We fit out semiconductor test floors, where one operator has to bring a tester's heavy head to a prober or handler and dock it there.
We need a floor-standing column manipulator that carries and places this head, 60 a year.

1. Carry a head of 250 kg. It has a rail on each of two opposite sides: 870 mm over the rails' outer faces, each 50 mm wide with four M12 threads at 210 x 26 mm. To turn, it needs 600 mm of free radius about the line through the rails' middles.
2. Its centre of gravity lies on that line or up to 15 mm from it along the rails, and up to 100 mm nearer to one rail than to the other.
3. Bring the head's centre to any height from 750 to 1,600 mm, and up to 1.45 m in front of the column.
4. Powered lift, with that height range covered in 75 s. Powered roll, half a turn one way from level and a quarter the other way, with the half turn done in 2 minutes.
5. Tilt by hand, locked at level, 45 and 90 degrees both ways.
6. One person sets place and heading by hand and locks them without tools. For docking, the head floats nearly weightless over 25 mm of height.
7. If mains, air or the lift's drive fails, the head drops no more than 50 mm. Emergency stop within reach.
8. No tipping on a 10 degree slope, with the head in any position, or when rolled empty.
9. Without its head it rolls through an opening 1.4 m wide and 2.4 m high. Mass up to 700 kg.
10. The site has 230 V at 10 A and air at 7 bar. No open greased guides or drives on a clean floor.
11. Guide the tester's cable bundle.
12. A premium product. The maker is a machine builder with milling, turning and sheet-metal work. There is no money for casting or moulding tools, and its folding press can't form deep boxes.

The designer's answer:

**What 250 kg at arm's length does**

The head weighs 2.45 kN. With its centre 1.63 m in front of the column, it puts 2.45 x 1.63 = 4.0 kNm on the column, and the arm adds roughly 1 kNm. Rolling a head whose centre of gravity is 100 mm off takes 2.45 x 100 = 245 Nm. These two figures, the 10 degree slope and the 1.4 m opening settle most of the machine.

**Feet wider than the door**

A fixed base wide enough for the loaded machine won't pass the opening. The front feet have to stand 1.72 m apart and 0.84 m in front of the column. So four legs of 50 mm S355 plate swing out from under a 30 mm base plate, and each turns on a 50 mm king pin. Dowels stop them and spring bolts latch them, both stowed and spread. Stowed, the machine rolls on four castors.

**Height by screw, docking by air**

Arm, carriage and head come to about 415 kg. A counterweight would add as much again and take the machine far past 700 kg. An air cylinder over the full height would balance the load, but a burst hose would drop the head by much more than 50 mm.

I split the job. A Tr30 x 6 screw moves an inner carriage through 1,100 mm. The outer carriage floats on it by 30 mm, on a 100 mm air cylinder. That gives 736 N per bar, so 2.2 bar carry the bare arm and 5.5 bar the full head. A pressure regulator trims for any head between.

A ball screw would run back under this load. The trapezoidal thread has a lead angle of atan(6 / (π x 27)) = 4 degrees, below a friction angle of about 6, so it locks itself. At the rated 6 kN it needs 6,000 x 0.006 / (2π x 0.4) = 14 Nm. Through a 20:1 worm gear at 70% that is 1.0 Nm, and the 400 W motor gives 1.27 Nm at 3,000 rpm. The screw hangs from a bearing unit in the top plate, so the load stretches it and can't buckle it. A safety nut follows 3 mm below the lift nut.

A side knob pins the float at its top, middle or bottom. Its 6 mm steel end is sheared at both faces of a blade: 4,050 / (2 x 28) = 72 MPa.

**The column**

Two size 30 rails guide both carriages. The outer one runs on four blocks, 530 mm apart in height. The head alone loads each with 2.45 x 1.68 / 0.53 / 2 = 3.9 kN. The uprights are aluminium extrusions with milled rail seats. Turned end for end, one profile serves both sides, so a single die is enough. Pleated bellows cover rails and screw.

**Three hinges without motors**

Cross slides with 1.45 m of reach would stick out behind when drawn in. Two vertical hinges would place the head but leave its heading to chance. Three set both, and since gravity does no work about a vertical axis, one person can push the head.

The links are 300 and 330 mm long. Each hinge has two 32006 X tapered roller bearings on a 30 mm pin of 42CrMo4. At the shoulder they stand 235 mm apart, middle to middle, and about 4.7 kNm put 20 kN on each. The elbow hub leaves 7.5 mm of wall round its 55 mm cups, so links and twist housing are milled from 7075-T6. A lever-operated split collar clamps each pin.

**Roll without play**

A large worm wheel alone could carry 245 Nm. With ten minutes of play, though, it would let a rail 435 mm off the axis move by 1.3 mm. A 100:1 strain wave set sits on the axis instead, behind a 2:1 belt and a self-locking 50:1 worm gear. The 35 W motor's 0.11 Nm x 10,000 x 0.28 = 308 Nm.

Two 32015 X bearings carry the fork. Counting only the 31 mm between their middles, the head puts 2.45 x 876 / 31 = 69 kN on the front one, under half of a static rating of about 160 kN.

**A fork that resists twisting**

With the fork level, one arm may take 60% of the head, 1.47 kN. At 0.73 m this twists the cross beam with 1.08 kNm. A closed 130 x 100 x 5 steel section sees 1.08e6 / (2 x 125 x 95 x 5) = 9 MPa, where an open channel would wind up. The arms are 130 x 60 extrusions, joined to the beam by laser-cut cheeks, whose dowel holes are reamed at assembly.

From beam to pivots there are 684 mm for the head to turn in. The adapters take the rails in channels 52 mm wide, and slots let the head slide 18 mm each way to its balance. A 12 mm index bolt, 66 mm from the pivot, locks the tilt every 15 degrees. At 300 Nm it is sheared by 4.5 kN, or 40 MPa.

**Making sixty a year**

Many structural pieces are milled from plate or block, and panels are laser cut. The belt cover is sintered nylon, because a mould wouldn't pay. The control enclosure gets a separately folded back, welded on, since the press can't form it in one piece. Rails, screw, gearboxes, motors, strain wave set, bearings, bellows, drives, safety relay, tilt switch and pendant are bought.

**Cables and air**

Mains and air enter at the enclosure's back, the air through a check valve. A grommet leads hose and lift cables into the column. The float's hose hangs in a spiral from the top plate. The twist cable runs down the column's left edge in a spiral wrap and loops to the motor box. The tester's own bundle is strapped to a slotted bracket and led over a hook at the elbow.

**Assembly and service**

Base and legs come first, then uprights, rails, lift drive and inner carriage. The carriage plate follows, then the arm pivot by pivot, twist unit, fork, bellows and enclosure. The bellows hold by hook-and-loop tape and pull open for service. The upper right guide block is greased through a capped hole in the carriage plate. The gap above the safety nut shows wear, and the lift nut is changed when it has fallen to 1.5 mm.

**Check against the brief**

1. Head of 250 kg, rails, turning room: interfaces met, with 870 mm between the adapters' faces, slots at 210 x 26 mm and 680 mm of radius up to the cheeks. Strength is to be proved by a proof load. The elbow is the weak spot: the head alone puts 2.45 x 1.22 / 0.165 = 18 kN on each of its bearings.
2. Centre of gravity: met, a rated 300 Nm against 245, and 18 mm of slide against 15.
3. Height and reach: met, 660 to 1,760 mm and 1.63 m. Below 745 mm the fork must be level, or its lower end would meet the legs; a sensor sees to this.
4. Speeds and roll: met by the ratings. 850 mm take 64 s and half a turn 100 s; the stops lie at 182 and 92 degrees.
5. Tilt locks: met, as the index bolt's 15 degree steps reach 90 degrees both ways and take in level and 45.
6. Hand setting: float met with 30 mm; its feel is to be tested. The clamps need no tools, but their grip is to be tested too: an estimated 100 Nm, enough for a lean of little more than one degree, so the machine must be levelled first. As a head that swings off can crush someone, a tilt switch in the enclosure, which leans with the column, stops lift and roll at any lean beyond what the clamps hold in that test. It can't hold the arm, though: on a 10 degree slope 4.7 x sin 10° = 0.8 kNm turn the shoulder. That hazard stays open, and the three pivots need positive locks, which aren't in the model yet.
7. Drop: met, at most 30 mm when the air fails and 3 mm when the lift nut's thread does. With the mains off, the screw locks itself and the regulator holds its pressure. A throttle slows the sinking. The M12 threads between the float's rod and the carriage carry 4.05 kN at 48 MPa on 84 mm². If they broke, the carriage plate would come down on the lock blade. Two steel catches behind the plate therefore land on the inner carriage first, 3 mm below the float's end, which limits the fall to 30 + 3 = 33 mm. That blow is 4.05 x 33 = 134 J. The catches' strength under it has to be worked out, and so has that of the inner carriage's screws, the lift nut and the screw's bearing, which pass the blow on. A two-channel stop sits on the pendant, but not yet within reach of someone at a head 1.45 m out: the pendant's cable is drawn about 1 m long and must be lengthened.
8. Tipping: missed, as no switch proves that the legs are spread. The estimate is 11 degrees loaded, with the legs spread, and also 11 empty with the castors trailing inward. The margin is thin and has to be tested. Each leg must get a switch that closes only when it is latched spread, and the lift may run only with all four closed. The latch pin drops equally deep into its stowed and its spread hole, so it has to be worked out how a switch tells them apart, and how its cable gets from the base into the column.
9. Opening and mass: met at 1.22 m wide and 2.17 m high. The mass is estimated below 600 kg, to be weighed.
10. Supplies and cleanliness: met. The lift drive takes 2.8 A, and 8 A at its peak, which leaves 2 A, or 460 VA, for the 24 V supply of 240 W; the regulator sets 6 bar at most and needs 1 bar more. Slides and screw are behind bellows.
11. Cable bundle: guided by bracket and hook, but whether it fits isn't shown. The hook leaves 26 mm beside the elbow cap; the buyer has to tell us the bundle's thickness and weight, and the hook must be sized to them.
12. Cost: not costed. No casting or moulding tools are needed.

The model that follows doesn't have the leg switches under 8 yet. They keep the head from hurting someone, and so do the catches under 7. I won't release the machine before the switches, the pivots' locks and the longer pendant cable are in and the catches' blow is worked out.

design.py (build123d, millimetres) builds the pieces and their assembly, and ends with product, the parts list, where each made piece names the folder of its shop programs. Its other words: bodies: what moves as one, the first standing still; joins: how the copies of a body hold; joints: a tree, each at 0 in the pose drawn; stops: copies that meet at the end of a range; couples: gears, screws, belts and cables; cables: drawn only; order: each copy with the way it comes from, and how far; show: about six seconds of the product at work; slings: cloth or cord fast to two bodies; carries: the load of its use; yearly: how many are made in a year; spec: the ratings, loads, sizes and flows of such a product; drives: what moves each axis; tools: tool points with their payload; unit: two parts of one bought reducer or screw; tolerances: datums, sizes and fits that matter, by piece. Part 1 of 5:

FILE: design.py
"""Test head manipulator: a column with a screw lift and an air-balanced float, a three-pivot folding arm with lever clamps
a motor-driven twist unit and a fork with tumble pivots. It stands folded, with its legs stowed, as it is shipped."""

import functools
import math

from build123d import *


# ---- Base
BASE_FRONT, BASE_BACK, BASE_Z, BASE_T = -55, 920, 100, 30
BASE_TOP = BASE_Z + BASE_T
BASE_FLANK = [(370, BASE_FRONT), (370, 110), (295, 200), (295, 800), (235, BASE_BACK)]  # ears for the front legs, and a waist beside the parked fork
BASE_WINDOWS = {340: (340, 400), 670: (220, 160)}  # by the y of their middles
FRONT_LEG = dict(x=295, y=35, stowed=90, length=1040, swing=147)  # the legs lie under the base for shipping
REAR_LEG = dict(x=175, y=760, stowed=-90, length=615, swing=90)  # spread, they hold 250 kg in every pose on a slope of 10 degrees
LEG_T, LEG_HUB_R, LEG_NECK_R, LEG_ROOT_W, LEG_TIP_R, LEG_STOP_R, STOP_DOWEL = 50, 60, 40, 96, 24, 49, 12
KING_PIN_D, KING_PIN_BORE, KING_PIN_FLANGE, LEG_PLAY = 50, 20.5, (84, 16), 0.2  # a foot's 4 kN prise the flange with 28 kN; its bolt is drawn to 110 kN
INDEX_THREAD, INDEX_THREAD_L, INDEX_PIN_D, INDEX_HEX, INDEX_KNOB = 20, 28, 12, (22, 8), (30, 14)  # the spring index bolts of legs and tumble
LATCH_R, LATCH_HOLE, LATCH_DEPTH = 46, 13, 12  # a latch is pulled 1 clear of its hole
LEG_FOOT_H, CASTOR_X, CASTOR_Y = 80, 190, (-20, 885)  # parked and empty, it rolls on a slope of 10 degrees with the castors trailing inward
FOOT_PLATE_W, FOOT_PLATE_FRONT, FOOT_PLATE_BACK, END_PLATE_T = 500, -50, 560, 20
FOOT_TOP = BASE_TOP + END_PLATE_T
FOOT_SCREWS = [(s * 230, y) for s in (-1, 1) for y in (-22, 85, 210, 365, 520)] + [(x, -25) for x in (-160, 0, 160)]

# ---- Column
COLUMN_W, COLUMN_D, COLUMN_H = 400, 500, 1960
SIDE_X, COLUMN_TOP = COLUMN_W / 2, FOOT_TOP + COLUMN_H
LIP_W, UPRIGHT_IN, UPRIGHT_FACE, UPRIGHT_BACK, UPRIGHT_WALL = 30, 90, 72, 195, 8
LIP_FRONT = 3  # the running gap behind the carriage plate
RAIL_SEAT, RAIL_SEAT_T, RAIL_ROOM = 75, 14, 1.5  # milled; the right rail lies against its shoulder, and the left one has room to be set parallel to it
UPRIGHT_PORTS = [(185, 22), (104, 181), (186, 181), (104, 110)]  # M12 screw ports
UPRIGHT_DOWELS, COLUMN_DOWEL, COLUMN_DOWEL_DEPTH = [(103, 87), (188, 84)], 8, 14  # at both ends, in bosses three diameters across
POST = 30  # the rear corner posts
POST_X, POST_Y = SIDE_X - POST / 2, COLUMN_D - POST / 2
PANEL_T, PANEL_FRONT, PANEL_SCREW_Y = 2, 150, 160  # side and rear panels
PANEL_SCREW_Z = [FOOT_TOP + 80 + 450 * k for k in range(5)]
TIE, TIE_Z = (300, 15, 80), (352, 985, 1618)
TIE_SCREWS = [(x, z) for x in (-135, 135) for z in (-22, 22)]
RAIL_X, RAIL_W, RAIL_H, RAIL_Z, RAIL_L, RAIL_PITCH = 122, 28, 26, 220, 1840, 80  # size 30 profile rail, ISO 12090
RAIL_HOLE_Z = [RAIL_Z + RAIL_PITCH / 2 + RAIL_PITCH * k for k in range(RAIL_L // RAIL_PITCH)]
BLOCK_W, BLOCK_L, BLOCK_FACE, BLOCK_BACK, BLOCK_HOLES = 60, 98, 30, 69, 40
BELLOWS_W, BELLOWS_FRONT, FOLD_DEPTH, FOLDS, BELLOWS_T = 338, LIP_FRONT, 22, 40, 0.6  # a fold opens to 31 and shuts to 2
SENSOR_X, SENSOR_Y, SENSOR_L, SENSOR_GAP, SENSOR_EXIT_X, SENSOR_EXIT_D, CAM_FACE = 161, 150, 40, 1.5, 150, 14, 60  # the gap is set by the thread
BOND_AT = (-120, 330)  # the column's earth screw

# ---- Lift drive: 400 W, 20:1 and Tr30x6 give 13.3 mm/s at 2670 rpm; all of it behind the bellows
LIFT_DOWN, LIFT_UP, OVERTRAVEL, LIFT_LEAD, LIFT_RATIO, FLOAT = 85, 1015, 5, 6, 20, 30  # the switches trip 5 before the buffers
SCREW_Y, SCREW_D, SCREW_TOP_D = 150, 30, 20
NUT_D, NUT_FLANGE_D, NUT_FLANGE_T, NUT_PCD = 46, 72, 12, 58
WEAR_GAP, NUT_DRIVER_D, NUT_NIPPLE_ANGLE = 3, 8, 67.5  # the lift nut is renewed when the gap above the safety nut has fallen to 1.5
LIFT_GEAR = dict(height=78, reach=50, centres=40, bore=18, shaft=14, face=75, frame=60, holes=49.5, pilot=(50, 3), screw=5, motor=125)
LIFT_GEAR_SCREWS = [(x, y) for x in (-70, 77) for y in (-35, 35)]
HANGER_FLANGE, HANGER_T, HANGER_SEAT, HANGER_PCD = 68, 22, 57, 70  # FK20 fixed bearing unit
BUFFER_X, BUFFER_Y, BUFFER_H = 62, 172, 15

# ---- Carriage: z from the middle of the plate
CARRIAGE_Z, PLATE_W, PLATE_H, PLATE_T, PLATE_R = 670, 400, 640, 25, 15
SPACER_Z, SPACER_W, SPACER_H, SPACER_HOLES = 265, 64, 110, (22, 78)  # behind the plate
BELLOWS_BAR, BELLOWS_SCREW_Z = (178, 24, 32), 304  # the spacers keep it from turning
WING_W, WING_FRONT, WING_Z0, WING_H = 320, 6, -170, 70  # the inner carriage
CATCH, CATCH_X, CATCH_GAP, CATCH_HOLES = (44, 26, 50), 86, 3, 24  # they land on the inner carriage, 3 below the float's end, if the rod's thread breaks
SHELF_W, SHELF_BACK, SHELF_T = 168, 190, 40
SHELF_SCREW_X = (-72, -18, 18, 72)
CYLINDER_Y, CYLINDER_W, CYLINDER_L, CYLINDER_HOLES, CYLINDER_CAP = 66, 114, 107, 89, 25  # compact cylinder to ISO 21287
PISTON_D, PISTON_T, PISTON_STROKE, ROD_D = 100, 20, 40, 25  # 736 N a bar under the piston: 2.2 bar float the bare arm, 5.5 bar a head of 250 kg
ROD_HOLE, ROD_SCREW_HOLE = 30, 14.5  # the rod finds its own place on the anchor, so that only the rails guide the float
ROD_JOINT_D, ROD_JOINT_L, ROD_JOINT_THREAD_L = 32, 50, 20  # the floating joint between rod and anchor
ANCHOR_W, ANCHOR_D, ANCHOR_H, ANCHOR_WALL = 130, 90, 110, 44
ANCHOR_SCREWS = [(x, z) for x in (-33, 33) for z in (-222, -243, -264)]
ANCHOR_BOLTS = [(0, -184), (0, -225)]
SHELF_TOP = WING_Z0 + SHELF_T
LOCK_Z, LOCK_Y, BLADE_T, BLADE_DEPTH, BLADE_MARGIN = 69, -8, 6, 18, 16
ANVIL_DEPTH, ANVIL_SCREW_X, ANVIL_SCREW_Z = 14, -149, (63, 97)
LOCK_PIN_D, LOCK_PIN_L, LOCK_TURNS = 6, 10, 9  # the end of the knob's stud; the whole 4 kN of arm and head shear it
BLADE_HOLE, BLADE_PITCH, ANVIL_HOLE = 6.5, 15, 6.2  # the float locks at its top, middle and bottom
BLADE_SCREW_PITCH = 16  # the blade's screws are countersunk, to run clear of the upright's lip
CAM_SCREWS = [(x, z) for x in (97, 147) for z in (30, 63, 96)]
CAM_DOWEL, CAM_Z0, CAM_Z1, CAM_W, CAM_T = (132, 79), 18, 108, 80, 12
CAM_HEEL = SENSOR_X + CAM_T / 2
GREASE_CAP, GREASE_CAP_D = (108, 197), 32
CABLE_BRACKET_SCREWS, CABLE_BAR_X, CABLE_BAR_SCREW_Z, CABLE_BRACKET_T = [(-149, 25), (-149, -9)], -217, (-2, 18), 8
CABLE_BAR, WRAP_D, CLIP_X, CLIP_Z, CLIP_LEAN = (26, 20, 310), 18, -172, 12, 14
SWING_BUFFER_Z, SWING_BUFFER_X, SWING_BUFFER_D = -2, 110, 30

# ---- Arm
ARM_Z, SHOULDER_X, SHOULDER_Y = 745, -12, -110
INNER_L, INNER_H, OUTER_L, OUTER_H = 300, 200, 330, 130
SHOULDER_R, ELBOW_R, WRIST_R, WRIST_LUG_R, EDGE = 42, 35, 44, 42, 1.5
INNER_ANGLE, ELBOW_ANGLE, WRIST_ANGLE = -107, 87, 23.5  # as folded
SHOULDER_SWING, ELBOW_SWING = 90, 140
ELBOW_BUFFER_T, ELBOW_BUFFER_AT = 10, 80  # strips like the wrist's, on the web in the fork, so far from the elbow along its flanks
WRIST_PAD, WRIST_PAD_FLOOR, WRIST_PAD_SCREW_Z, WRIST_PADS = (24, 100), 4, 35, {"Rear wrist pad": (-30, 10), "Front wrist pad": (56, 20)}  # y and thickness, on the housing's web
LUG_GAP, PILLOW_H = 2, 78
FORK_ROOT_R = 10
PIN_D, PIN_HEAD_D, PIN_FLAT, PIN_SCREW_PITCH, PIN_SCREW_IN = 30, 40, 11, (14, 16), 18
PIVOT_BEARING = (30, 55, 17)  # 32006 X, ISO 355
PIVOT_SHOULDER, PIVOT_SEAL, HEAD_SEAL = 7, (38, 48, 4), (40, 55, 7)
PIVOT_NUT, CAP_RECESS = (45, 7), 48  # KM6, DIN 981
PILLOW_SCREWS = [(x, z) for x in (-26, 26) for z in (18, 60)]
PILLOW_DOWELS, LOCATING_DOWEL = [(x, 39) for x in (-26, 26)], 10  # they take the 20 kN across the plate when the arm is swung aside
PILLOW_POSITION, PILLOW_PLACE = 0.03, 0.02  # the zone for the bearing seat and both dowel holes, and the band for the back, which is cut in one set-up with the seat
PILLOW_PLUG_Z, PILLOW_PLUG_ANGLES, WRIST_PLUG_Z = (32, 50, 68), (240, 345), 89
COLLAR_D, COLLAR_H, COLLAR_EAR, COLLAR_SCREW_X, COLLAR_SLIT = 60, 22, (52, 28), 40, 4
COLLAR_ANCHOR_R, COLLAR_ANCHOR_ANGLES = 35.5, (75, 115)
COLLAR_DOWEL, COLLAR_DOWEL_DEPTH = 6, 12  # between the tail's screws, it takes the collar's torque without play
CLAMP_HEAD_D, CLAMP_HEAD_L, CLAMP_NECK_L, LEVER_L, BALL_D, CLAMP_TURN = 32, 20, 30, 100, 26, 35
ELBOW_COLLAR_TURN, LEVER_TILT = 72, {"shoulder": 29, "elbow": 14, "wrist": 19}
ELBOW_CAP_H, ELBOW_CAP_TAIL, ELBOW_CAP_TURN, ELBOW_CAP_SCREW_X = 21, 84, 148, (38, 52)
CLIP_HOLES, CLIP_SCREW = [(43, 44), (43, -44)], (100, -5)

# ---- Twist unit: z along the twist axis toward the fork, from the wrist pin; x away from the wrist, y down
TWIST_OFFSET, HOUSING_R, HOUSING_REAR, HOUSING_FRONT, HOUSING_WEB, HOUSING_STEP = 172, 100, -42, 68, 58, 56
TWIST_RANGE = (-182, 92)  # from upright, which is +182 to -92 from level
TWIST_BEARING, TWIST_BEARING_Z, TWIST_SHOULDER_D, TWIST_SEAL = (75, 115, 25), (2, 33), 105, (85, 115, 8)  # 32015 X, ISO 355
TWIST_STOP_R, TWIST_STOP_D, TWIST_STOP_ANGLE = 75, 10, 45
FLANGE_D, FLANGE_Z, FLANGE_T, FLANGE_PCD, FLANGE_SCREWS = 260, 70, 20, 228, 8
PILOT_D, SPINDLE_HEAD_T, SPINDLE_HEAD_PCD, PAD_HOLE = 130, 12, 110, 120
TAP_ROOM = 16  # holes in the beam behind the pad's threads
RETAINER_D, RETAINER_BORE, RETAINER_T, FLEX_PCD, FLEX_SCREWS = 88, 21, 10, 46, 6  # six M10 hold 950 Nm by friction
FLEX_PILOT, RETAINER_SPIGOTS = 30, (3, 4)  # H7/g6 in the flexspline and in the spindle
FLEX_BOSS, RETAINER_RELIEF = 64, 1  # the retainer bears on the flexspline's boss only, and leaves its diaphragm free to flex
PRELOAD_SHIM = (75, 95, 1)  # DIN 988, chosen for 0.03 of preload
SPLINE_D, SPLINE_BORE, SPLINE_T, SPLINE_Z, SPLINE_PCD, SPLINE_SCREWS, WAVE_RATIO = 170, 127, 18, -44, 150, 12, 100  # size 50 strain wave set
SPINDLE_END = TWIST_BEARING_Z[0] - PRELOAD_SHIM[2]
FLEX_Z = SPINDLE_END - RETAINER_T
INPUT_D, INPUT_END, INPUT_BEARING, PILOT_BEARING = 15, -87, (15, 35, 11), (10, 26, 8)  # 6202 and 6000, ISO 15
BELT_CENTRES, BELT_Z, BELT_W, BELT_PITCH, BIG_TEETH, SMALL_TEETH = 167, -78, 15, 5, 80, 40  # HTD 5M, 640 long
TWIST_GEAR = dict(height=63, reach=36, centres=30, bore=14, shaft=8, face=55, frame=57, holes=47.1, pilot=(38.1, 1.6), screw=4, motor=100)  # NEMA 23 face
TWIST_GEAR_RATIO, TWIST_GEAR_PCD, CAM_SHAFT_D, CAM_SHAFT_L = 50, 60, 8, 13  # 0.11 Nm through 10000:1 at 28% give 300 Nm, and 600 at the drive's peak
BELT_TAKE_UP, TAKE_UP_SLOT, PLATE_RELIEF = 6, 7, 0.3  # the gearbox slides in slots to tension the belt
DRIVE_PLATE_R, DRIVE_PLATE_Z, DRIVE_STEP_Z = 104, -50, -60
COVER_R, COVER_END, COVER_HALF, COVER_CORNER, COVER_FACE, COVER_WALL, COVER_EDGE = 98, 226, 68, 22, -100, 3, 9
COVER_SCREW_Z, COVER_PLAY = -55, 0.4
COVER_SLEEVE = (4.4, 5.4, COVER_WALL + COVER_PLAY)  # the screws clamp these on the drive plate, and not the nylon
BOX_X, BOX_Y, BOX_BACK, SHEET_T = (76, 286), (-40, 212), 60, 1.5
BOX_NOTCH, BOX_GLAND, GLAND_FLANGE, GLAND_SCREW_PITCH = (76, 110, 16), (180, 5), (32, 32, 3), 25
PILLARS, PILLAR_D = [(246, 168), (140, 58)], 12

# ---- Fork: z as for the twist unit, y along the beam
PAD_T, BEAM_W, BEAM_D, BEAM_WALL, BEAM_R, BEAM_HALF, END_L, SPIGOT_L = 15.5, 130, 100, 5, 10, 487, 78, 108  # the pad is ground from plate of 16
BEAM_Z = FLANGE_Z + FLANGE_T + PAD_T
BEAM_SCREWS = [(y, BEAM_Z + z) for y in (396, 430, 464) for z in (28, 72)]
BEAM_DOWELS, BEAM_DOWEL = [(y, BEAM_Z + BEAM_D / 2) for y in (391, 475)], 12  # each takes 9.5 kN with the fork level
SPIGOT_FIT, SPIGOT_ROOM, SEAM_RELIEF = 0.1, 1.5, (11, 3)  # a side: the two screwed faces are milled to suit the measured tube, the others stand clear of it and of its seam
FORK_ARM_H, FORK_ARM_Y, FORK_ARM_END, FORK_ARM_WALLS = 60, 533, 830, (12, 6)
CHEEK_T, CHEEK_FOOT, CHEEK_END, CHEEK_R = 15, 360, 450, 110
CHEEK_SCREWS = [(FORK_ARM_Y + y, z) for y in (-12, 12) for z in (235, 300, 365)]
ARM_DOWELS, ARM_DOWEL = [(FORK_ARM_Y, z) for z in (218, 405)], 10  # the cheeks' dowel holes are reamed with a mandrel through both tumble bores
TIP_W, TIP_H, TIP_L, TIP_SPIGOT_L, TIP_SCREWS = 164, 90, 110, 70, [(-35, -35), (35, -35)]
TUMBLE_Z, TUMBLE_PIN_D, TUMBLE_BUSH, TUMBLE_ANGLE = FORK_ARM_END + 60, 30, (38, 30, 46, 4), 15
FRICTION_RING, NEEDLE_BEARING = (48, 80, 5), (12.1, 26, 4)  # the knobs brake the head with 30 to 50 Nm while it is set; the index bolt locks it
TUMBLE_SWING, TUMBLE_STOP_R, INDEX_R, INDEX_PITCH, INDEX_HOLE, INDEX_DEPTH = 90, 50, 66, 15, 12.2, 9  # 300 Nm put 4.5 kN on the index pin
ADAPTER, ADAPTER_RIB, ADAPTER_DISC = (280, 84, 48), (16, 20), (156, 14)
ADAPTER_SLOTS, BALANCE_TRAVEL = (210, 26), 36  # the head slides in the slots until it balances on the pivots

# ---- Enclosure, bracket and pendant
CABINET_Z, CABINET_H, CABINET_W, CABINET_FRONT, CABINET_BACK, CABINET_SLANT, CABINET_RETURN = 671, 1400, 347, 205, 540, 15, 22
CABINET_X = -SIDE_X - PANEL_T
CABINET_CORNER_Y = CABINET_FRONT + CABINET_W * math.tan(math.radians(CABINET_SLANT))
CABINET_SCREWS = [(y, z) for y in (330, POST_Y) for z in (790, 1370, 1950)]
DOOR_SCREWS = [(y, CABINET_Z + z) for y in (round(CABINET_CORNER_Y) + 13, CABINET_BACK - 13) for z in (60, 700, 1340)]
CONTROL_Y, CONTROL_Z, CONTROL_SIZE, CONTROL_T, CONTROL_GAP = 419, 1410, (186, 1160), 4, 12.5
CONTROL_SCREWS = [(CONTROL_Y + y, CONTROL_Z + z) for y in (-78, 78) for z in (-560, -190, 190, 560)]
DIN_RAIL_Z, DIN_RAIL_L, DIN_SCREW_Y = (1880, 1690, 1130), 170, 75  # 35 mm rail, EN 60715
LIFT_DRIVE_AT, TWIST_DRIVE_AT, BOARD_AT = (385, 1420), (465, 1420), (CONTROL_Y, 950)
REGULATOR, REGULATOR_AT, AIR_INLET_AT, AIR_INLET_D = (100, 50, 50), (CONTROL_Y, 1255), (-340, 1255), 14
TILT_SWITCH, TILT_SWITCH_AT = (40, 40, 28), (367, 1033)  # under the safety relay
BOARD, BOARD_HOLES, BOARD_ROW, TERMINAL_PITCH = (100, 72, 1.6), (90, 62), 29, 5
BOARD_TERMINALS = {name: [x + TERMINAL_PITCH * k for k in range(poles)] for name, x, poles in (("supply", -30, 2), ("controller", 5, 4), ("brake", -32, 2), ("low switch", -10, 3), ("high switch", 15, 3))}
DUCT_Y, DUCT_Z, DUCT_D = 262, 760, 32
GLAND_ALONG, GLAND_Z = 30, (1335, 1380)
INLET_AT, MAIN_SWITCH_AT = (-330, 1900), (-330, 1780)  # on the back
EARTH_AT, DOOR_EARTH_AT = (305, 1900), (345, 1780)
BRACKET_Y, BRACKET_X, BRACKET_Z, BRACKET_KNEE, BRACKET_FOOT_X, BRACKET_FLANGE = 100, -434, (1544, 2101), 1892, -331, 45
BRACKET_SLOT, BRACKET_SLOT_X, BRACKET_SLOT_Z, BRACKET_SLOT_PITCH, BRACKET_SLOTS = (82, 9), -265, 1597, 47.5, (0, 1, 2, 3, 5, 6, 7)
BRACKET_SCREW_Y, BRACKET_SCREW_Z = 130, (1580, 1820, 2060)
PENDANT_Y, PENDANT_W, PENDANT_Z, PENDANT_X, HOLDER_SCREW_Z = 67, 60, 1439, -263, (1520, 1545)
HOOK_Y, HOOK_Z, HOOK_D, HOOK_R, HOOK_THREAD_L = 56, 1295, 8, 12, 12

# ---- Standard sizes
PITCH = {3: 0.5, 4: 0.7, 5: 0.8, 6: 1, 8: 1.25, 10: 1.5, 12: 1.75, 16: 2, 20: 2.5}
TAP_DRILL = {3: 2.5, 4: 3.3, 5: 4.2, 6: 5, 8: 6.8, 10: 8.5, 12: 10.2, 16: 14, 20: 17.5}
CLEARANCE = {3: 3.4, 4: 4.5, 5: 5.5, 6: 6.6, 8: 9, 10: 11, 12: 13.5, 16: 17.5, 20: 22}
COUNTERBORE = {5: 10, 6: 11, 8: 15, 10: 18, 12: 20}
COUNTERSINK = {6: 13.44}  # 90 degrees, ISO 10642
CAP_HEAD = {3: 5.5, 4: 7, 5: 8.5, 6: 10, 8: 13, 10: 16, 12: 18, 16: 24}
BUTTON_HEAD = {3: (5.7, 1.65), 4: (7.6, 2.2), 5: (9.5, 2.75), 6: (10.5, 3.3), 8: (14, 4.4), 10: (17.5, 5.5)}
HEX_KEY = {3: 2.5, 4: 3, 5: 4, 6: 5, 8: 6, 10: 8, 12: 10, 16: 14}
HEX_HEAD = {6: (10, 4), 20: (30, 12.5)}
NUT = {6: (10, 5.2)}
THIN_NUT = {8: (13, 4), 14: (21, 7), 20: (30, 10)}
WASHER = {6: (6.4, 12, 1.6), 10: (10.5, 20, 2), 12: (13, 24, 2.5)}
CLINCH = {3: (4.2, 6.3, 1.5), 5: (6.4, 8.7, 2), 6: (8.7, 11, 4)}
STANDOFF_D = {3: 4.2, 5: 7.1}
KEY_ROOM = 0.3  # over a parallel key, DIN 6885
TOOTHED_WASHER = (6.4, 11, 0.7)  # DIN 6798, as drawn tight
PIVOT_SEAT_D, TWIST_SEAT_D = PIVOT_BEARING[1] - 0.03, TWIST_BEARING[1] - 0.03  # P7 for the cups, ISO 286
INPUT_SEAT_D, PILOT_SEAT_D = INPUT_BEARING[1] - 0.01, PILOT_BEARING[1] - 0.01  # M7 for the ball bearings, ISO 286

X, Y, Z = Vector(1, 0, 0), Vector(0, 1, 0), Vector(0, 0, 1)
ON = (Align.CENTER, Align.CENTER, Align.MIN)
UNDER = (Align.CENTER, Align.CENTER, Align.MAX)


# ================================================================ Features

def at(x, y, z, out=Z):
    """A place on a face, whose z points out of it."""
    return Location(Plane(origin=(x, y, z), z_dir=out))


def polar(radius, angle):
    return radius * math.cos(math.radians(angle)), radius * math.sin(math.radians(angle))


def bolt_circle(pcd, count, start=0):
    return [polar(pcd / 2, start + 360 * k / count) for k in range(count)]


def grid(x_pitch, y_pitch, x=0, y=0):
    return [(x + a * x_pitch / 2, y + b * y_pitch / 2) for a in (-1, 1) for b in (-1, 1)]


def sunk(places, depth):
    """The same places, so far into their face."""
    return [place * Pos(0, 0, -depth) for place in places]


def block(x0, x1, y0, y1, z0, z1, mode=Mode.ADD):
    with Locations(((x0 + x1) / 2, (y0 + y1) / 2, (z0 + z1) / 2)):
        Box(abs(x1 - x0), abs(y1 - y0), abs(z1 - z0), mode=mode)


def disc(d, z0, z1, x=0, y=0, mode=Mode.ADD):
    with Locations((x, y, min(z0, z1))):
        Cylinder(d / 2, abs(z1 - z0), align=ON, mode=mode)


def turned(profile, places=(Location(),), mode=Mode.ADD):
    """Revolves an outline of (diameter, z) about z at each place."""
    outline = Face(Wire.make_polygon([(d / 2, 0, z) for d, z in profile]))
    with Locations(*places):
        add(Solid.revolve(outline, 360, Axis.Z), mode=mode)


def bore(places, *steps, lead_in=0):
    """A hole of (diameter, depth) steps at each place."""
    mouth = steps[0][0]
    profile, top = [(0, 0)] + ([(mouth + 2 * lead_in, 0)] if lead_in else []), lead_in
    for d, depth in steps:
        profile += [(d, -top), (d, -depth)]
        top = depth
    turned(profile + [(0, -top)], places, Mode.SUBTRACT)


def tapped(places, m, depth, through=False):
    """A metric thread; a blind one is drilled three pitches deeper."""
    bore(places, (m, depth), *([] if through else [(TAP_DRILL[m], depth + 3 * PITCH[m])]))


def clear(places, m, depth, counterbore=0):
    """A clearance hole for a screw, with room for its head if that is sunk."""
    bore(places, *([(COUNTERBORE[m], counterbore)] if counterbore else []), (CLEARANCE[m], depth))


def tight(d):
    """The undersize reamer for a dowel that is pressed in."""
    return round(d - 0.03, 2)


def rim(part, z):
    """The outer edges of the faces that lie at a height."""
    faces = [f for f in part.faces().filter_by(Plane.XY) if abs(f.center().Z - z) < 1e-3]
    return [edge for face in faces for edge in face.outer_wire().edges()]


def inside_corners(face):
    """The corners of a flat face that a cutter can't leave sharp."""
    return [v for v in face.vertices() if sum(face.is_inside(Vector(v) + Vector(*polar(0.5, a))) for a in range(3, 360, 10)) > 19]


def taper(r0, r1, length):
    """The angle between a link's flank and its centre line."""
    return math.degrees(math.asin((r0 - r1) / length))


def link_outline(r0, r1, length):
    """Two circles and their common tangents."""
    (ax, ay), (bx, by) = polar(r0, 90 - taper(r0, r1, length)), polar(r1, 90 - taper(r0, r1, length))
    with BuildSketch() as outline:
        with BuildLine():
            ThreePointArc((ax, ay), (-r0, 0), (ax, -ay))
            Line((ax, -ay), (length + bx, -by))
            ThreePointArc((length + bx, -by), (length + r1, 0), (length + bx, by))
            Line((length + bx, by), (ax, ay))
        make_face()
    return outline.sketch


def folded(corners, thickness, radius):
    """The section of a bent strip, from the corners of its middle line."""
    with BuildSketch() as strip:
        with BuildLine():
            FilletPolyline(*corners, radius=radius + thickness / 2)
        trace(line_width=thickness)
    return strip.sketch


# ================================================================ Frames of the moving bodies

CARRIAGE = Pos(0, 0, CARRIAGE_Z)
SHOULDER = Pos(SHOULDER_X, SHOULDER_Y, ARM_Z)
INNER = SHOULDER * Rot(0, 0, INNER_ANGLE)
OUTER = INNER * Pos(INNER_L, 0, 0) * Rot(0, 0, ELBOW_ANGLE)
HOUSING = OUTER * Pos(OUTER_L, 0, 0) * Rot(0, 0, WRIST_ANGLE)
ON_TWIST_AXIS = Pos(TWIST_OFFSET, 0, 0) * Rot(-90, 0, 0)
TWIST = HOUSING * ON_TWIST_AXIS
FORK_SIDES = [TWIST * Rot(0, 0, 180), TWIST]  # upper arm, lower arm
FLIP = Rot(180, 0, 0)


# ================================================================ Base

LEGS = {  # piece, sizes, place, and the sense in which it swings out
    f"{end} {side} leg": (f"{end.title()} leg", leg, Pos(s * leg["x"], leg["y"], BASE_Z - LEG_T) * Rot(0, 0, leg["stowed"]), -s * math.copysign(1, leg["stowed"]))
    for end, leg in (("front", FRONT_LEG), ("rear", REAR_LEG)) for side, s in (("right", 1), ("left", -1))
}
CASTORS = [(s * CASTOR_X, y) for s in (-1, 1) for y in CASTOR_Y]


def shoulder_angle(leg):
    return 180 - leg["swing"] / 2


LEG_PIVOTS = [tuple(place.position)[:2] for _, _, place, _ in LEGS.values()]
LEG_STOPS = [tuple((place * Pos(*polar(LEG_STOP_R, -sense * shoulder_angle(leg)))).position)[:2] for _, leg, place, sense in LEGS.values()]

LATCHES = [place * Pos(*polar(LATCH_R, sense * leg["swing"] / 2), LEG_T + BASE_T) for _, leg, place, sense in LEGS.values()]


def make_base_plate():
    with BuildPart() as plate:
        with BuildSketch():
            Polygon(*BASE_FLANK, *[(-x, y) for x, y in reversed(BASE_FLANK)], align=None)
            fillet(vertices(), 30)
            for y, size in BASE_WINDOWS.items():
                with Locations((0, y)):
                    RectangleRounded(*size, 30, mode=Mode.SUBTRACT)
        extrude(amount=BASE_T)
        tapped([at(x, y, BASE_T) for x, y in FOOT_SCREWS], 10, 18)
        tapped([at(x, y, BASE_T) for x, y in LEG_PIVOTS], 20, BASE_T, through=True)
        tapped([Pos(0, 0, -BASE_Z) * latch for latch in LATCHES], INDEX_THREAD, BASE_T, through=True)
        tapped([at(x, y, BASE_T) for x, y in CASTORS], 12, BASE_T, through=True)
        bore([at(x, y, BASE_T) for x, y in LEG_STOPS], (tight(STOP_DOWEL), BASE_T))
    return plate.part


def swing_leg(leg):
    """Stowed and spread, one of its shoulders meets the dowel in the base, and the latch drops into one of its two holes."""
    (nx, ny), (hx, hy) = (polar(r, shoulder_angle(leg) - math.degrees(math.asin(STOP_DOWEL / 2 / r))) for r in (LEG_NECK_R, LEG_HUB_R))
    rx, ry = polar(LEG_HUB_R, math.degrees(math.asin(LEG_ROOT_W / 2 / LEG_HUB_R)))
    length = leg["length"]
    with BuildPart() as part:
        with BuildSketch():
            with BuildLine():
                for s in (-1, 1):
                    Line((nx, s * ny), (hx, s * hy))
                    ThreePointArc((hx, s * hy), (0, s * LEG_HUB_R), (rx, s * ry))
                    Line((rx, s * ry), (length, s * LEG_TIP_R))
                ThreePointArc((length, LEG_TIP_R), (length + LEG_TIP_R, 0), (length, -LEG_TIP_R))
                ThreePointArc((nx, -ny), (-LEG_NECK_R, 0), (nx, ny))
            make_face()
        extrude(amount=LEG_T)
        bore([at(0, 0, LEG_T)], (KING_PIN_D, LEG_T), lead_in=0.5)
        bore([at(*polar(LATCH_R, s * leg["swing"] / 2), LEG_T) for s in (-1, 1)], (LATCH_HOLE, LEG_T))
        tapped([at(length, 0, LEG_T)], 20, LEG_T, through=True)
    return part.part


def make_front_leg():
    return swing_leg(FRONT_LEG)


def make_rear_leg():
    return swing_leg(REAR_LEG)


KING_PIN_L = LEG_T + LEG_PLAY


def make_king_pin():
    """Its bolt clamps it solid under the base; the leg turns on it, greased, and hangs on its flange. It is faced to suit the leg's plate."""
    d, (flange, thick), low = KING_PIN_D - 0.3, KING_PIN_FLANGE, -KING_PIN_L
    with BuildPart() as pin:
        turned([(KING_PIN_BORE, 0), (d - 2, 0), (d, -1), (d, low), (flange, low), (flange, low - thick + 1), (flange - 2, low - thick), (KING_PIN_BORE, low - thick)])
    return pin.part


def make_index_bolt():
    """The body of a spring index bolt."""
    with BuildPart() as body:
        disc(INDEX_THREAD, -INDEX_THREAD_L, 0)
        with BuildSketch():
            RegularPolygon(INDEX_HEX[0] / 2, 6, major_radius=False)
        extrude(amount=INDEX_HEX[1])
        disc(INDEX_PIN_D, -INDEX_THREAD_L, INDEX_HEX[1], mode=Mode.SUBTRACT)
    return body.part


def make_index_pin(reach):
    d, low, (knob, high) = INDEX_PIN_D - 0.04, INDEX_HEX[1], INDEX_KNOB
    with BuildPart() as pin:
        turned([(0, -reach), (d - 2, -reach), (d, 1 - reach), (d, low), (0.6 * knob, low), (0.6 * knob, low + high / 2), (knob, low + high - 4), (knob, low + high - 1), (knob - 2, low + high), (0, low + high)])
    return pin.part


def make_levelling_foot():
    """Drawn just touching the floor. Backed off, it lets the leg swing; screwed down, it lifts the castors clear."""
    with BuildPart() as foot:
        turned([(0, 0), (100, 0), (100, 6), (44, 14), (20, 14), (20, LEG_FOOT_H - 1), (18, LEG_FOOT_H), (0, LEG_FOOT_H)])
        with BuildSketch(Plane.XY.offset(14)):
            RegularPolygon(12, 6, major_radius=False)
        extrude(amount=10)
    return foot.part


def make_castor():
    axle = 37.5 - BASE_Z
    with BuildPart() as castor:
        turned([(0, 22), (12, 22), (12, 0), (56, 0), (56, -14), (0, -14)])
        with BuildSketch(Plane.YZ):
            Polygon((-26, -14), (6, axle - 10), (34, axle - 10), (26, -14), align=None)
        extrude(amount=21, both=True)
        block(-18, 18, -40, 60, -80, -17, Mode.SUBTRACT)
        turned([(0, -22), (12, -22), (12, -16), (70, -16), (75, -12), (75, 12), (70, 16), (12, 16), (12, 22), (0, 22)], [at(0, 20, axle, X)])
    return castor.part


# ================================================================ Column

COLUMN_SCREWS = [(s * x, y) for s in (-1, 1) for x, y in UPRIGHT_PORTS + [(POST_X, POST_Y)]]
COLUMN_DOWELS = [(s * x, y) for s in (-1, 1) for x, y in UPRIGHT_DOWELS]
HOSE_CLIP = Pos(-55, 110, COLUMN_TOP) * FLIP  # under the top plate
HANGER_SCREWS = [(x, SCREW_Y + y) for x, y in bolt_circle(HANGER_PCD, 4, 45)]
# The low switch sees the carriage's cam and the high one the shelf, so the float delays neither. The third sees the cam at the parked height, below which only a level fork may go.
SENSOR_Z = (CARRIAGE_Z - LIFT_DOWN + CAM_Z0, CARRIAGE_Z + LIFT_UP + SHELF_TOP, CARRIAGE_Z + CAM_Z0)
SENSOR_HOLES = [at(SENSOR_X, UPRIGHT_FACE, SENSOR_Z[0], -Y), at(UPRIGHT_IN, SENSOR_Y, SENSOR_Z[1], -X), at(SENSOR_X, UPRIGHT_FACE, SENSOR_Z[2], -Y)]  # M8x1
SENSOR_FACES = [hole * Pos(0, 0, room - SENSOR_GAP) for hole, room in zip(SENSOR_HOLES, (UPRIGHT_FACE - CAM_FACE, UPRIGHT_IN - SHELF_W / 2, UPRIGHT_FACE - CAM_FACE))]
SENSOR_EXITS = [at(SENSOR_EXIT_X, UPRIGHT_BACK, z, Y) for z in SENSOR_Z]


def make_foot_plate():
    with BuildPart() as plate:
        with BuildSketch():
            with Locations((0, (FOOT_PLATE_FRONT + FOOT_PLATE_BACK) / 2)):
                RectangleRounded(FOOT_PLATE_W, FOOT_PLATE_BACK - FOOT_PLATE_FRONT, 8)
        extrude(amount=END_PLATE_T)
        clear([at(x, y, END_PLATE_T) for x, y in FOOT_SCREWS], 10, END_PLATE_T, 10.5)
        clear([at(x, y, 0, -Z) for x, y in COLUMN_SCREWS], 12, END_PLATE_T, 12.5)
        tapped([at(x, SCREW_Y + y, END_PLATE_T) for x, y in LIFT_GEAR_SCREWS], 8, END_PLATE_T, through=True)
        tapped([at(*BOND_AT, END_PLATE_T)], 6, END_PLATE_T, through=True)
        bore([at(x, y, END_PLATE_T) for x, y in COLUMN_DOWELS], (tight(COLUMN_DOWEL), END_PLATE_T))
    return plate.part


def make_top_plate():
    with BuildPart() as plate:
        with BuildSketch():
            with Locations((0, COLUMN_D / 2)):
                RectangleRounded(COLUMN_W, COLUMN_D, 2)
        extrude(amount=END_PLATE_T)
        clear([at(x, y, END_PLATE_T) for x, y in COLUMN_SCREWS], 12, END_PLATE_T, 12.5)
        bore([at(0, SCREW_Y, END_PLATE_T)], (HANGER_SEAT, END_PLATE_T), lead_in=0.5)
        tapped([at(x, y, END_PLATE_T) for x, y in HANGER_SCREWS], 6, END_PLATE_T, through=True)
        tapped([Pos(0, 0, -COLUMN_TOP) * HOSE_CLIP], 5, 10)
        bore([at(x, y, END_PLATE_T) for x, y in COLUMN_DOWELS], (tight(COLUMN_DOWEL), END_PLATE_T))
    return plate.part


def upright_section(side):
    """The extrusion: a hollow lip that frames the bellows, and a box behind it with a thick seat for the rail."""
    lip, wall = SIDE_X - LIP_W, UPRIGHT_WALL
    with BuildSketch() as voids:
        with Locations((SIDE_X - LIP_W / 2, (33 + UPRIGHT_FACE) / 2)):
            Rectangle(LIP_W - 2 * wall, UPRIGHT_FACE - 33)
        with Locations(((UPRIGHT_IN + SIDE_X) / 2, (UPRIGHT_FACE + UPRIGHT_BACK) / 2)):
            Rectangle(SIDE_X - UPRIGHT_IN - 2 * wall, UPRIGHT_BACK - UPRIGHT_FACE - 2 * wall)
        with Locations((RAIL_X - 6, RAIL_SEAT)):
            Rectangle(48, 2 * RAIL_SEAT_T, mode=Mode.SUBTRACT)
        with Locations(*UPRIGHT_PORTS[1:]):
            Rectangle(22, 22, mode=Mode.SUBTRACT)
        with Locations(*UPRIGHT_DOWELS):
            Rectangle(3 * COLUMN_DOWEL, 3 * COLUMN_DOWEL, mode=Mode.SUBTRACT)
        fillet(voids.vertices(), 2)
    with BuildSketch() as section:
        Polygon((lip, LIP_FRONT), (SIDE_X, LIP_FRONT), (SIDE_X, UPRIGHT_BACK), (UPRIGHT_IN, UPRIGHT_BACK), (UPRIGHT_IN, UPRIGHT_FACE), (lip, UPRIGHT_FACE), align=None)
        fillet(section.vertices(), 1)
        with Locations((SIDE_X - 9, LIP_FRONT)):
            Rectangle(2, 3, mode=Mode.SUBTRACT)
        add(voids.sketch, mode=Mode.SUBTRACT)
        with Locations(*UPRIGHT_PORTS):
            Circle(TAP_DRILL[12] / 2, mode=Mode.SUBTRACT)
        if side < 0:
            mirror(about=Plane.YZ, mode=Mode.REPLACE)
    return section.sketch


def rail_shoulder(side):
    return side * (RAIL_X + RAIL_W / 2 + (RAIL_ROOM if side < 0 else 0))


def upright(side):
    with BuildPart() as part:
        extrude(upright_section(side), amount=COLUMN_H, dir=Z)
        block(0, rail_shoulder(side), 0, RAIL_SEAT, 0, COLUMN_H, Mode.SUBTRACT)
        for z, out in ((0, -Z), (COLUMN_H, Z)):
            tapped([at(side * x, y, z, out) for x, y in UPRIGHT_PORTS], 12, 32, through=True)
            bore([at(side * x, y, z, out) for x, y in UPRIGHT_DOWELS], (COLUMN_DOWEL, COLUMN_DOWEL_DEPTH + 3))
        tapped([at(side * RAIL_X, RAIL_SEAT, z - FOOT_TOP, -Y) for z in RAIL_HOLE_Z], 8, RAIL_SEAT_T, through=True)
        tapped([at(x, UPRIGHT_BACK, tie + z - FOOT_TOP, Y) for tie in TIE_Z for x, z in TIE_SCREWS if x * side > 0], 6, UPRIGHT_WALL, through=True)
        outside = [(PANEL_SCREW_Y, z) for z in PANEL_SCREW_Z]
        if side < 0:
            outside += [(BRACKET_SCREW_Y, z) for z in BRACKET_SCREW_Z] + [(PENDANT_Y, z) for z in HOLDER_SCREW_Z]
            tapped([at(-SIDE_X, HOOK_Y, HOOK_Z - FOOT_TOP, -X)], HOOK_D, UPRIGHT_WALL, through=True)
        else:
            tapped([Pos(0, 0, -FOOT_TOP) * hole for hole in SENSOR_HOLES], 8, UPRIGHT_WALL, through=True)
            bore([Pos(0, 0, -FOOT_TOP) * hole for hole in SENSOR_EXITS], (SENSOR_EXIT_D, UPRIGHT_WALL))
        tapped([at(side * SIDE_X, y, z - FOOT_TOP, side * X) for y, z in outside], 5, UPRIGHT_WALL, through=True)
    return part.part


def make_right_upright():
    return upright(1)


def make_left_upright():
    return upright(-1)


REAR_SCREW_Z = [z + 30 for z in PANEL_SCREW_Z]


def make_rear_post():
    with BuildPart() as post:
        Box(POST, POST, COLUMN_H, align=ON)
        tapped([at(0, 0, 0, -Z), at(0, 0, COLUMN_H)], 12, 32)
        tapped([at(POST / 2, 0, z - FOOT_TOP, X) for z in PANEL_SCREW_Z], 5, POST, through=True)
        tapped([at(0, POST / 2, z - FOOT_TOP, Y) for z in REAR_SCREW_Z], 5, 12)
        tapped([at(POST / 2, 0, z - FOOT_TOP, X) for y, z in CABINET_SCREWS if y == POST_Y], 6, POST, through=True)
    return post.part


BUFFER_BLOCK_SCREWS = [(BUFFER_X + x, 0) for x in (-10, 10)]


def make_cross_tie():
    with BuildPart() as tie:
        Box(*TIE)
        clear([at(x, TIE[1] / 2, z, Y) for x, z in TIE_SCREWS], 6, TIE[1])
        clear([at(x, TIE[1] / 2, z, Y) for x, z in BUFFER_BLOCK_SCREWS], 8, TIE[1])
    return tie.part


BUFFER_RISE = CARRIAGE_Z - LIFT_DOWN - OVERTRAVEL + WING_Z0 - BUFFER_H - TIE_Z[0]


def make_buffer_block():
    with BuildPart() as part:
        block(-20, 20, BUFFER_Y - 15, UPRIGHT_BACK, -35, BUFFER_RISE)
        tapped([at(x - BUFFER_X, UPRIGHT_BACK, z, Y) for x, z in BUFFER_BLOCK_SCREWS], 8, 18)
        tapped([at(0, BUFFER_Y, BUFFER_RISE)], 8, 14)
    return part.part


def make_buffer(d, height):
    with BuildPart() as buffer:
        turned([(0, -10), (8, -10), (8, 0), (d, 0), (d, height - 2), (d - 4, height), (0, height)])
    return buffer.part


def panel(y0, y1, holes):
    """A flat cover of the column's height, with (diameter, y, z) holes."""
    with BuildPart() as sheet:
        with BuildSketch():
            with Locations(((y0 + y1) / 2, FOOT_TOP + COLUMN_H / 2)):
                RectangleRounded(y1 - y0, COLUMN_H - 2, 3)
            for d, y, z in holes:
                with Locations((y, z)):
                    Circle(d / 2, mode=Mode.SUBTRACT)
        extrude(amount=PANEL_T)
    return sheet.part


SIDE_PANEL_SCREWS = [(y, z) for y in (PANEL_SCREW_Y, POST_Y) for z in PANEL_SCREW_Z]
LEFT_PANEL_SCREWS = [(y, z) for y, z in SIDE_PANEL_SCREWS if y < CABINET_FRONT or z < CABINET_Z - 10]
REAR_PANEL_SCREWS = [(s * POST_X, z) for s in (-1, 1) for z in REAR_SCREW_Z]


def make_right_panel():
    return panel(PANEL_FRONT, COLUMN_D, [(CLEARANCE[5], y, z) for y, z in SIDE_PANEL_SCREWS])


def make_left_panel():
    cabinet = [(CLEARANCE[6] if y == POST_Y else CLINCH[6][0], y, z) for y, z in CABINET_SCREWS]
    return panel(PANEL_FRONT, COLUMN_D, [(CLEARANCE[5], y, z) for y, z in LEFT_PANEL_SCREWS] + cabinet + [(DUCT_D + 12, DUCT_Y, DUCT_Z)])


def make_rear_panel():
    return panel(-SIDE_X, SIDE_X, [(CLEARANCE[5], x, z) for x, z in REAR_PANEL_SCREWS])


def rail_section(play=0):
    half, top = RAIL_W / 2 + play, RAIL_SEAT - RAIL_H - play
    flank = [(half, top), (half, top + 7 + 2 * play), (half - 3, top + 10 + 2 * play), (half - 3, top + 15), (half, top + 18), (half, RAIL_SEAT)]
    with BuildSketch() as section:
        Polygon(*flank, *[(-x, y) for x, y in reversed(flank)], align=None)
    return section.sketch


def make_rail():
    with BuildPart() as rail:
        extrude(rail_section(), amount=RAIL_L, dir=Z)
        bore([at(0, RAIL_SEAT - RAIL_H, z - RAIL_Z, -Y) for z in RAIL_HOLE_Z], (14, 12), (9, RAIL_H))
    return rail.part


BLOCK_THREADS = [at(x, BLOCK_FACE, z, -Y) for x, z in grid(BLOCK_HOLES, BLOCK_HOLES)]


def make_guide_block():
    with BuildPart() as part:
        block(-BLOCK_W / 2, BLOCK_W / 2, BLOCK_FACE, BLOCK_BACK, -35, 35)
        block(1 - BLOCK_W / 2, BLOCK_W / 2 - 1, BLOCK_FACE + 1, BLOCK_BACK, -BLOCK_L / 2, BLOCK_L / 2)  # end caps with wipers; the balls are left out
        extrude(rail_section(0.03), amount=BLOCK_L, both=True, mode=Mode.SUBTRACT)
        bore(BLOCK_THREADS, (8, 12))
    return part.part


def bellows(length):
    """Pleated cloth between two flat ends, which carry hook-and-loop tape."""
    front, back, t = BELLOWS_FRONT, BELLOWS_FRONT + FOLD_DEPTH, BELLOWS_T
    pitch = (length - 4 * t) / FOLDS
    crease = [(back if k % 2 == 0 else front, 2 * t + k * pitch / 2) for k in range(2 * FOLDS + 1)]
    shift = t * math.hypot(FOLD_DEPTH, pitch / 2) / (pitch / 2)
    with BuildPart() as part:
        with BuildSketch(Plane.YZ):
            Polygon((front, 0), (back + shift, 0), *[(y + shift, z) for y, z in crease], (back + shift, length), (front, length), (front, length - t), (back, length - t), *reversed(crease), (back, t), (front, t), align=None)
        extrude(amount=BELLOWS_W / 2, both=True)
    return part.part


def make_upper_bellows():
    return bellows(COLUMN_TOP - CARRIAGE_Z - PLATE_H / 2)


def make_lower_bellows():
    return bellows(CARRIAGE_Z - PLATE_H / 2 - FOOT_TOP)


def make_limit_switch():
    with BuildPart() as switch:
        turned([(0, -SENSOR_L), (7, -SENSOR_L), (8, 0.5 - SENSOR_L), (8, 0), (0, 0)])
    return switch.part


def make_cable_bush():
    with BuildPart() as bush:
        d = SENSOR_EXIT_D
        turned([(5, 2), (d + 4, 2), (d + 4, 0), (d + 1, 0), (d + 1, 2 - UPRIGHT_WALL), (d - 2, -UPRIGHT_WALL), (5, -UPRIGHT_WALL)])
    return bush.part


# ================================================================ Worm gearboxes and motors: z along the output, y toward the motor

def on_worm(gear, y=0):
    return Pos(gear["centres"], y, gear["height"] / 2) * Rot(-90, 0, 0)


def motor_screws(gear):
    return [Pos(x, y, 0) for x, y in grid(gear["holes"], gear["holes"])]


def keyway(d, z0, z1, mode=Mode.ADD):
    """A parallel key to DIN 6885 on a shaft's +x side, or the hub's way for it: JS9 on the flanks, which bear, and clear over the top."""
    width = 2 if d <= 8 else 5 if d <= 17 else 6
    block(0, d / 2 + 0.4 * width + (KEY_ROOM if mode == Mode.SUBTRACT else 0), -width / 2, width / 2, z0, z1, mode)


def worm_sizes(gear):
    """Diameters of wheel and worm, drawn without their teeth."""
    return 1.55 * gear["centres"], 0.43 * gear["centres"]


def gear_case(gear):
    h, reach, half = gear["height"], gear["reach"], gear["frame"] / 2
    wheel, worm = worm_sizes(gear)
    with BuildPart() as case:
        with BuildSketch():
            with Locations((gear["centres"] * 0.2, 0)):
                RectangleRounded(2 * reach + gear["centres"] * 0.4, 2 * reach, 8)
        extrude(amount=h)
        with Locations(on_worm(gear, reach - 2)):
            Cylinder(half - 12, gear["face"] - reach, align=ON)
        with Locations(on_worm(gear, gear["face"])):
            Box(2 * half, 2 * half, 9, align=UNDER)
        disc(wheel + 3, h / 2 - 11, h / 2 + 11, mode=Mode.SUBTRACT)
        disc(gear["bore"] + 12.1, 0, h, mode=Mode.SUBTRACT)
        bore([on_worm(gear, gear["face"])], (gear["pilot"][0] + 0.04, gear["pilot"][1] + 0.5), (gear["shaft"] + 8.1, gear["face"] - reach + 8), (worm + 0.1, gear["face"] + reach - 6))
        bore([on_worm(gear, gear["face"]) * p for p in motor_screws(gear)], (gear["screw"], 9))
    return case.part


def gear_wheel(gear):
    h = gear["height"]
    with BuildPart() as wheel:
        disc(gear["bore"] + 12, 1, h - 1)
        disc(worm_sizes(gear)[0], h / 2 - 10.95, h / 2 + 10.95)
        disc(gear["bore"], 0, h, mode=Mode.SUBTRACT)
        keyway(gear["bore"], 0, h, Mode.SUBTRACT)
    return wheel.part

def gear_worm(gear):
    """z from the motor's face."""
    sleeve = gear["face"] - gear["reach"] + 7.95
    with BuildPart() as worm:
        disc(gear["shaft"] + 8, -sleeve, -gear["pilot"][1] - 0.5)
        disc(worm_sizes(gear)[1], 6.05 - gear["face"] - gear["reach"], -sleeve)
        disc(gear["shaft"], 2 - sleeve, 0, mode=Mode.SUBTRACT)
        keyway(gear["shaft"], 2 - sleeve, 0, Mode.SUBTRACT)
    return worm.part


def motor_body(gear):
    """Stator, brake and sensor housing, with its socket."""
    half, length = gear["frame"] / 2, gear["motor"]
    with BuildPart() as motor:
        with BuildSketch():
            Rectangle(2 * half, 2 * half)
            chamfer(vertices(), 17)
        extrude(amount=length - 22)
        Box(2 * half, 2 * half, 7, align=ON)
        disc(2 * half - 6, length - 22, length)
        disc(gear["pilot"][0], -gear["pilot"][1], 0)
        block(-half - 14, -half + 4, -9, 9, length - 48, length - 28)
        bore([p * FLIP for p in motor_screws(gear)], (CLEARANCE[gear["screw"]], 7))
        turned([(0, -5), (gear["shaft"] + 0.1, -5), (gear["shaft"] + 0.1, 12), (31, 12), (31, 66), (gear["shaft"] + 0.1, 66), (gear["shaft"] + 0.1, length - 10), (0, length - 10)], mode=Mode.SUBTRACT)
    return motor.part


def motor_rotor(gear):
    out = gear["face"] - gear["reach"] + 4
    with BuildPart() as rotor:
        disc(gear["shaft"], -out, gear["motor"] - 11)
        disc(30, 12.5, 65.5)
        keyway(gear["shaft"], 2 - out, -4)
    return rotor.part


def make_lift_gearbox():
    with BuildPart() as case:
        add(gear_case(LIFT_GEAR))
        for x0, x1 in ((-80, -48), (64, 86)):
            block(x0, x1, -44, 44, 0, 10)
        clear([at(x, y, 10) for x, y in LIFT_GEAR_SCREWS], 8, 10)
    return case.part


TWIST_GEAR_THREADS = [at(x, y, 0, -Z) for x, y in bolt_circle(TWIST_GEAR_PCD, 4, 45)]
CAM_SWITCH_THREADS = [at(x, y, TWIST_GEAR["height"]) for x, y in bolt_circle(TWIST_GEAR_PCD, 2, 45)]


def make_twist_gearbox():
    with BuildPart() as case:
        add(gear_case(TWIST_GEAR))
        bore(TWIST_GEAR_THREADS + CAM_SWITCH_THREADS, (6, 14))
    return case.part


def make_twist_gear_output():
    """The worm wheel with its keyed shaft, and a keyed bore for the cam switch."""
    end, top = INPUT_END - HOUSING_REAR, TWIST_GEAR["height"]
    with BuildPart() as wheel:
        add(gear_wheel(TWIST_GEAR))
        disc(TWIST_GEAR["bore"] + 8, 1, top - 1)
        disc(TWIST_GEAR["bore"] + 6, BELT_Z + 10 - HOUSING_REAR, 1)
        disc(TWIST_GEAR["bore"], end, 1)
        keyway(TWIST_GEAR["bore"], end + 2, end + 17)
        bore([at(0, 0, end, -Z)], (5, 14))
        disc(CAM_SHAFT_D, top - CAM_SHAFT_L - 1, top, mode=Mode.SUBTRACT)
        keyway(CAM_SHAFT_D, top - CAM_SHAFT_L - 1, top, Mode.SUBTRACT)
    return wheel.part


def make_cam_switch():
    """It counts the worm wheel's 152 turns, and opens 1 degree short of each end of the twist; its third contact closes within 30 degrees of level."""
    with BuildPart() as switch:
        Box(58, 58, 6, align=ON)
        disc(46, 6, 32)
        disc(CAM_SHAFT_D + 0.1, 0, 20.05, mode=Mode.SUBTRACT)
        clear([at(x, y, 6) for x, y in bolt_circle(TWIST_GEAR_PCD, 2, 45)], 6, 6)
    return switch.part


def make_cam_switch_shaft():
    with BuildPart() as shaft:
        disc(CAM_SHAFT_D, -CAM_SHAFT_L, 20)
        keyway(CAM_SHAFT_D, 2 - CAM_SHAFT_L, -3)
    return shaft.part


# ================================================================ Lift screw

HANGER_Z = COLUMN_TOP + END_PLATE_T
SCREW_SHOULDER = HANGER_Z - 34


def make_lift_screw():
    foot, neck = LIFT_GEAR["bore"], FOOT_TOP + LIFT_GEAR["height"] + 6
    with BuildPart() as screw:
        turned([(0, FOOT_TOP + 8), (foot - 2, FOOT_TOP + 8), (foot, FOOT_TOP + 9), (foot, neck), (SCREW_D, neck), (SCREW_D, SCREW_SHOULDER), (SCREW_TOP_D, SCREW_SHOULDER), (SCREW_TOP_D, HANGER_Z + HANGER_T + 13), (0, HANGER_Z + HANGER_T + 13)])
        keyway(foot, FOOT_TOP + 16, neck - 14)
    return screw.part


NUT_THREADS = [at(x, y, 0) for x, y in bolt_circle(NUT_PCD, 4, 45)]
NUT_DRIVERS = [at(x, y, 0) for x, y in bolt_circle(NUT_PCD, 2)]


def make_lift_nut():
    """Its grease nipple points to the rear panel."""
    with BuildPart() as nut:
        disc(NUT_D - 0.1, 0, SHELF_T + 4)
        disc(NUT_FLANGE_D, -NUT_FLANGE_T, 0)
        turned([(0, -2), (7, -2), (7, 3), (4, 4), (4, 6), (6.5, 7), (6.5, 8), (4, 9), (0, 9)], [at(*polar(NUT_FLANGE_D / 2, NUT_NIPPLE_ANGLE), -NUT_FLANGE_T / 2, Vector(*polar(1, NUT_NIPPLE_ANGLE)))])
        disc(SCREW_D + 0.1, -NUT_FLANGE_T, SHELF_T + 4, mode=Mode.SUBTRACT)
        bore(NUT_THREADS, (6, NUT_FLANGE_T))
        bore(NUT_DRIVERS, (NUT_DRIVER_D + 0.04, NUT_FLANGE_T))
    return nut.part


def make_safety_nut():
    """Phased with the lift nut by their maker, it rides idle on the thread, kept from turning by two pins that slide in that nut. It takes the load when the gap has worn away."""
    with BuildPart() as nut:
        disc(NUT_FLANGE_D, -10, 0)
        disc(NUT_D - 0.1, -30, -10)
        with Locations(*NUT_DRIVERS):
            Cylinder(NUT_DRIVER_D / 2, NUT_FLANGE_T - 1, align=ON)
        disc(SCREW_D + 0.1, -30, 0, mode=Mode.SUBTRACT)
    return nut.part


def make_hanger_housing():
    with BuildPart() as housing:
        with BuildSketch():
            RectangleRounded(HANGER_FLANGE, HANGER_FLANGE, 8)
        extrude(amount=HANGER_T)
        disc(HANGER_SEAT - 0.04, -30, 0)
        turned([(0, -30), (30.1, -30), (30.1, -14), (40.1, -14), (40.1, 14), (30.1, 14), (30.1, HANGER_T), (0, HANGER_T)], mode=Mode.SUBTRACT)
        clear([at(x, y - SCREW_Y, HANGER_T) for x, y in HANGER_SCREWS], 6, HANGER_T, 10)
    return housing.part


def make_hanger_sleeve():
    with BuildPart() as sleeve:
        low = SCREW_SHOULDER - HANGER_Z
        turned([(SCREW_TOP_D, low), (30, low), (30, -13.95), (40, -13.95), (40, 13.95), (30, 13.95), (30, HANGER_T + 1), (SCREW_TOP_D, HANGER_T + 1)])
    return sleeve.part


def make_locknut(thread, d, height):
    with BuildPart() as nut:
        turned([(thread, 0), (d - 5, 0), (d, 1.5), (d, height), (thread, height)])
        with PolarLocations(d / 2, 4):
            Box(4, 5, 2 * height, mode=Mode.SUBTRACT)
    return nut.part


# ================================================================ Carriage and float

SPACERS = [(s * RAIL_X, z) for s in (-1, 1) for z in (-SPACER_Z, SPACER_Z)]
PLATE_SCREWS = [p for x, z in SPACERS for p in grid(*SPACER_HOLES, x, z)]
BELLOWS_SCREWS = [(0, s * BELLOWS_SCREW_Z) for s in (-1, 1)]
CATCHES = [(s * CATCH_X, WING_Z0 + WING_H + FLOAT + CATCH_GAP + CATCH[2] / 2) for s in (-1, 1)]
CATCH_SCREWS = [p for x, z in CATCHES for p in grid(CATCH_HOLES, CATCH_HOLES, x, z)]
PILLOWS = [SHOULDER * turn * Pos(0, 0, INNER_H / 2 + LUG_GAP) for turn in (Location(), Rot(0, 180, 0))]
PILLOW_BOLTS = [(SHOULDER_X + x, ARM_Z - CARRIAGE_Z + s * (INNER_H / 2 + LUG_GAP + z)) for s in (1, -1) for x, z in PILLOW_SCREWS]
PILLOW_PINS = [(SHOULDER_X + x, ARM_Z - CARRIAGE_Z + s * (INNER_H / 2 + LUG_GAP + z)) for s in (1, -1) for x, z in PILLOW_DOWELS]
SWING_BUFFERS = [(SHOULDER_X + s * SWING_BUFFER_X, SWING_BUFFER_Z) for s in (1, -1)]
BLADE_X, WING_Z = -WING_W / 2, WING_Z0 + WING_H / 2
BLADE_SCREWS = [((WING_FRONT + BLOCK_FACE) / 2, WING_Z + s * BLADE_SCREW_PITCH / 2) for s in (-1, 1)]
ANVIL_W, ANVIL_H, ANVIL_Z = 22, 70, sum(ANVIL_SCREW_Z) / 2
BLADE_TAB = (LOCK_Z - FLOAT - BLADE_MARGIN, LOCK_Z + BLADE_MARGIN)  # the knob sinks along it with the float
CYLINDER = Pos(0, CYLINDER_Y, SHELF_TOP)
CYLINDER_SCREWS = grid(CYLINDER_HOLES, CYLINDER_HOLES)
LOCK_HOLE, LOCK_THREAD_L = at(-PLATE_W / 2, LOCK_Y, LOCK_Z, -X), PLATE_W / 2 + BLADE_X - 14


def on_plate(points):
    return [at(x, -PLATE_T, z, -Y) for x, z in points]
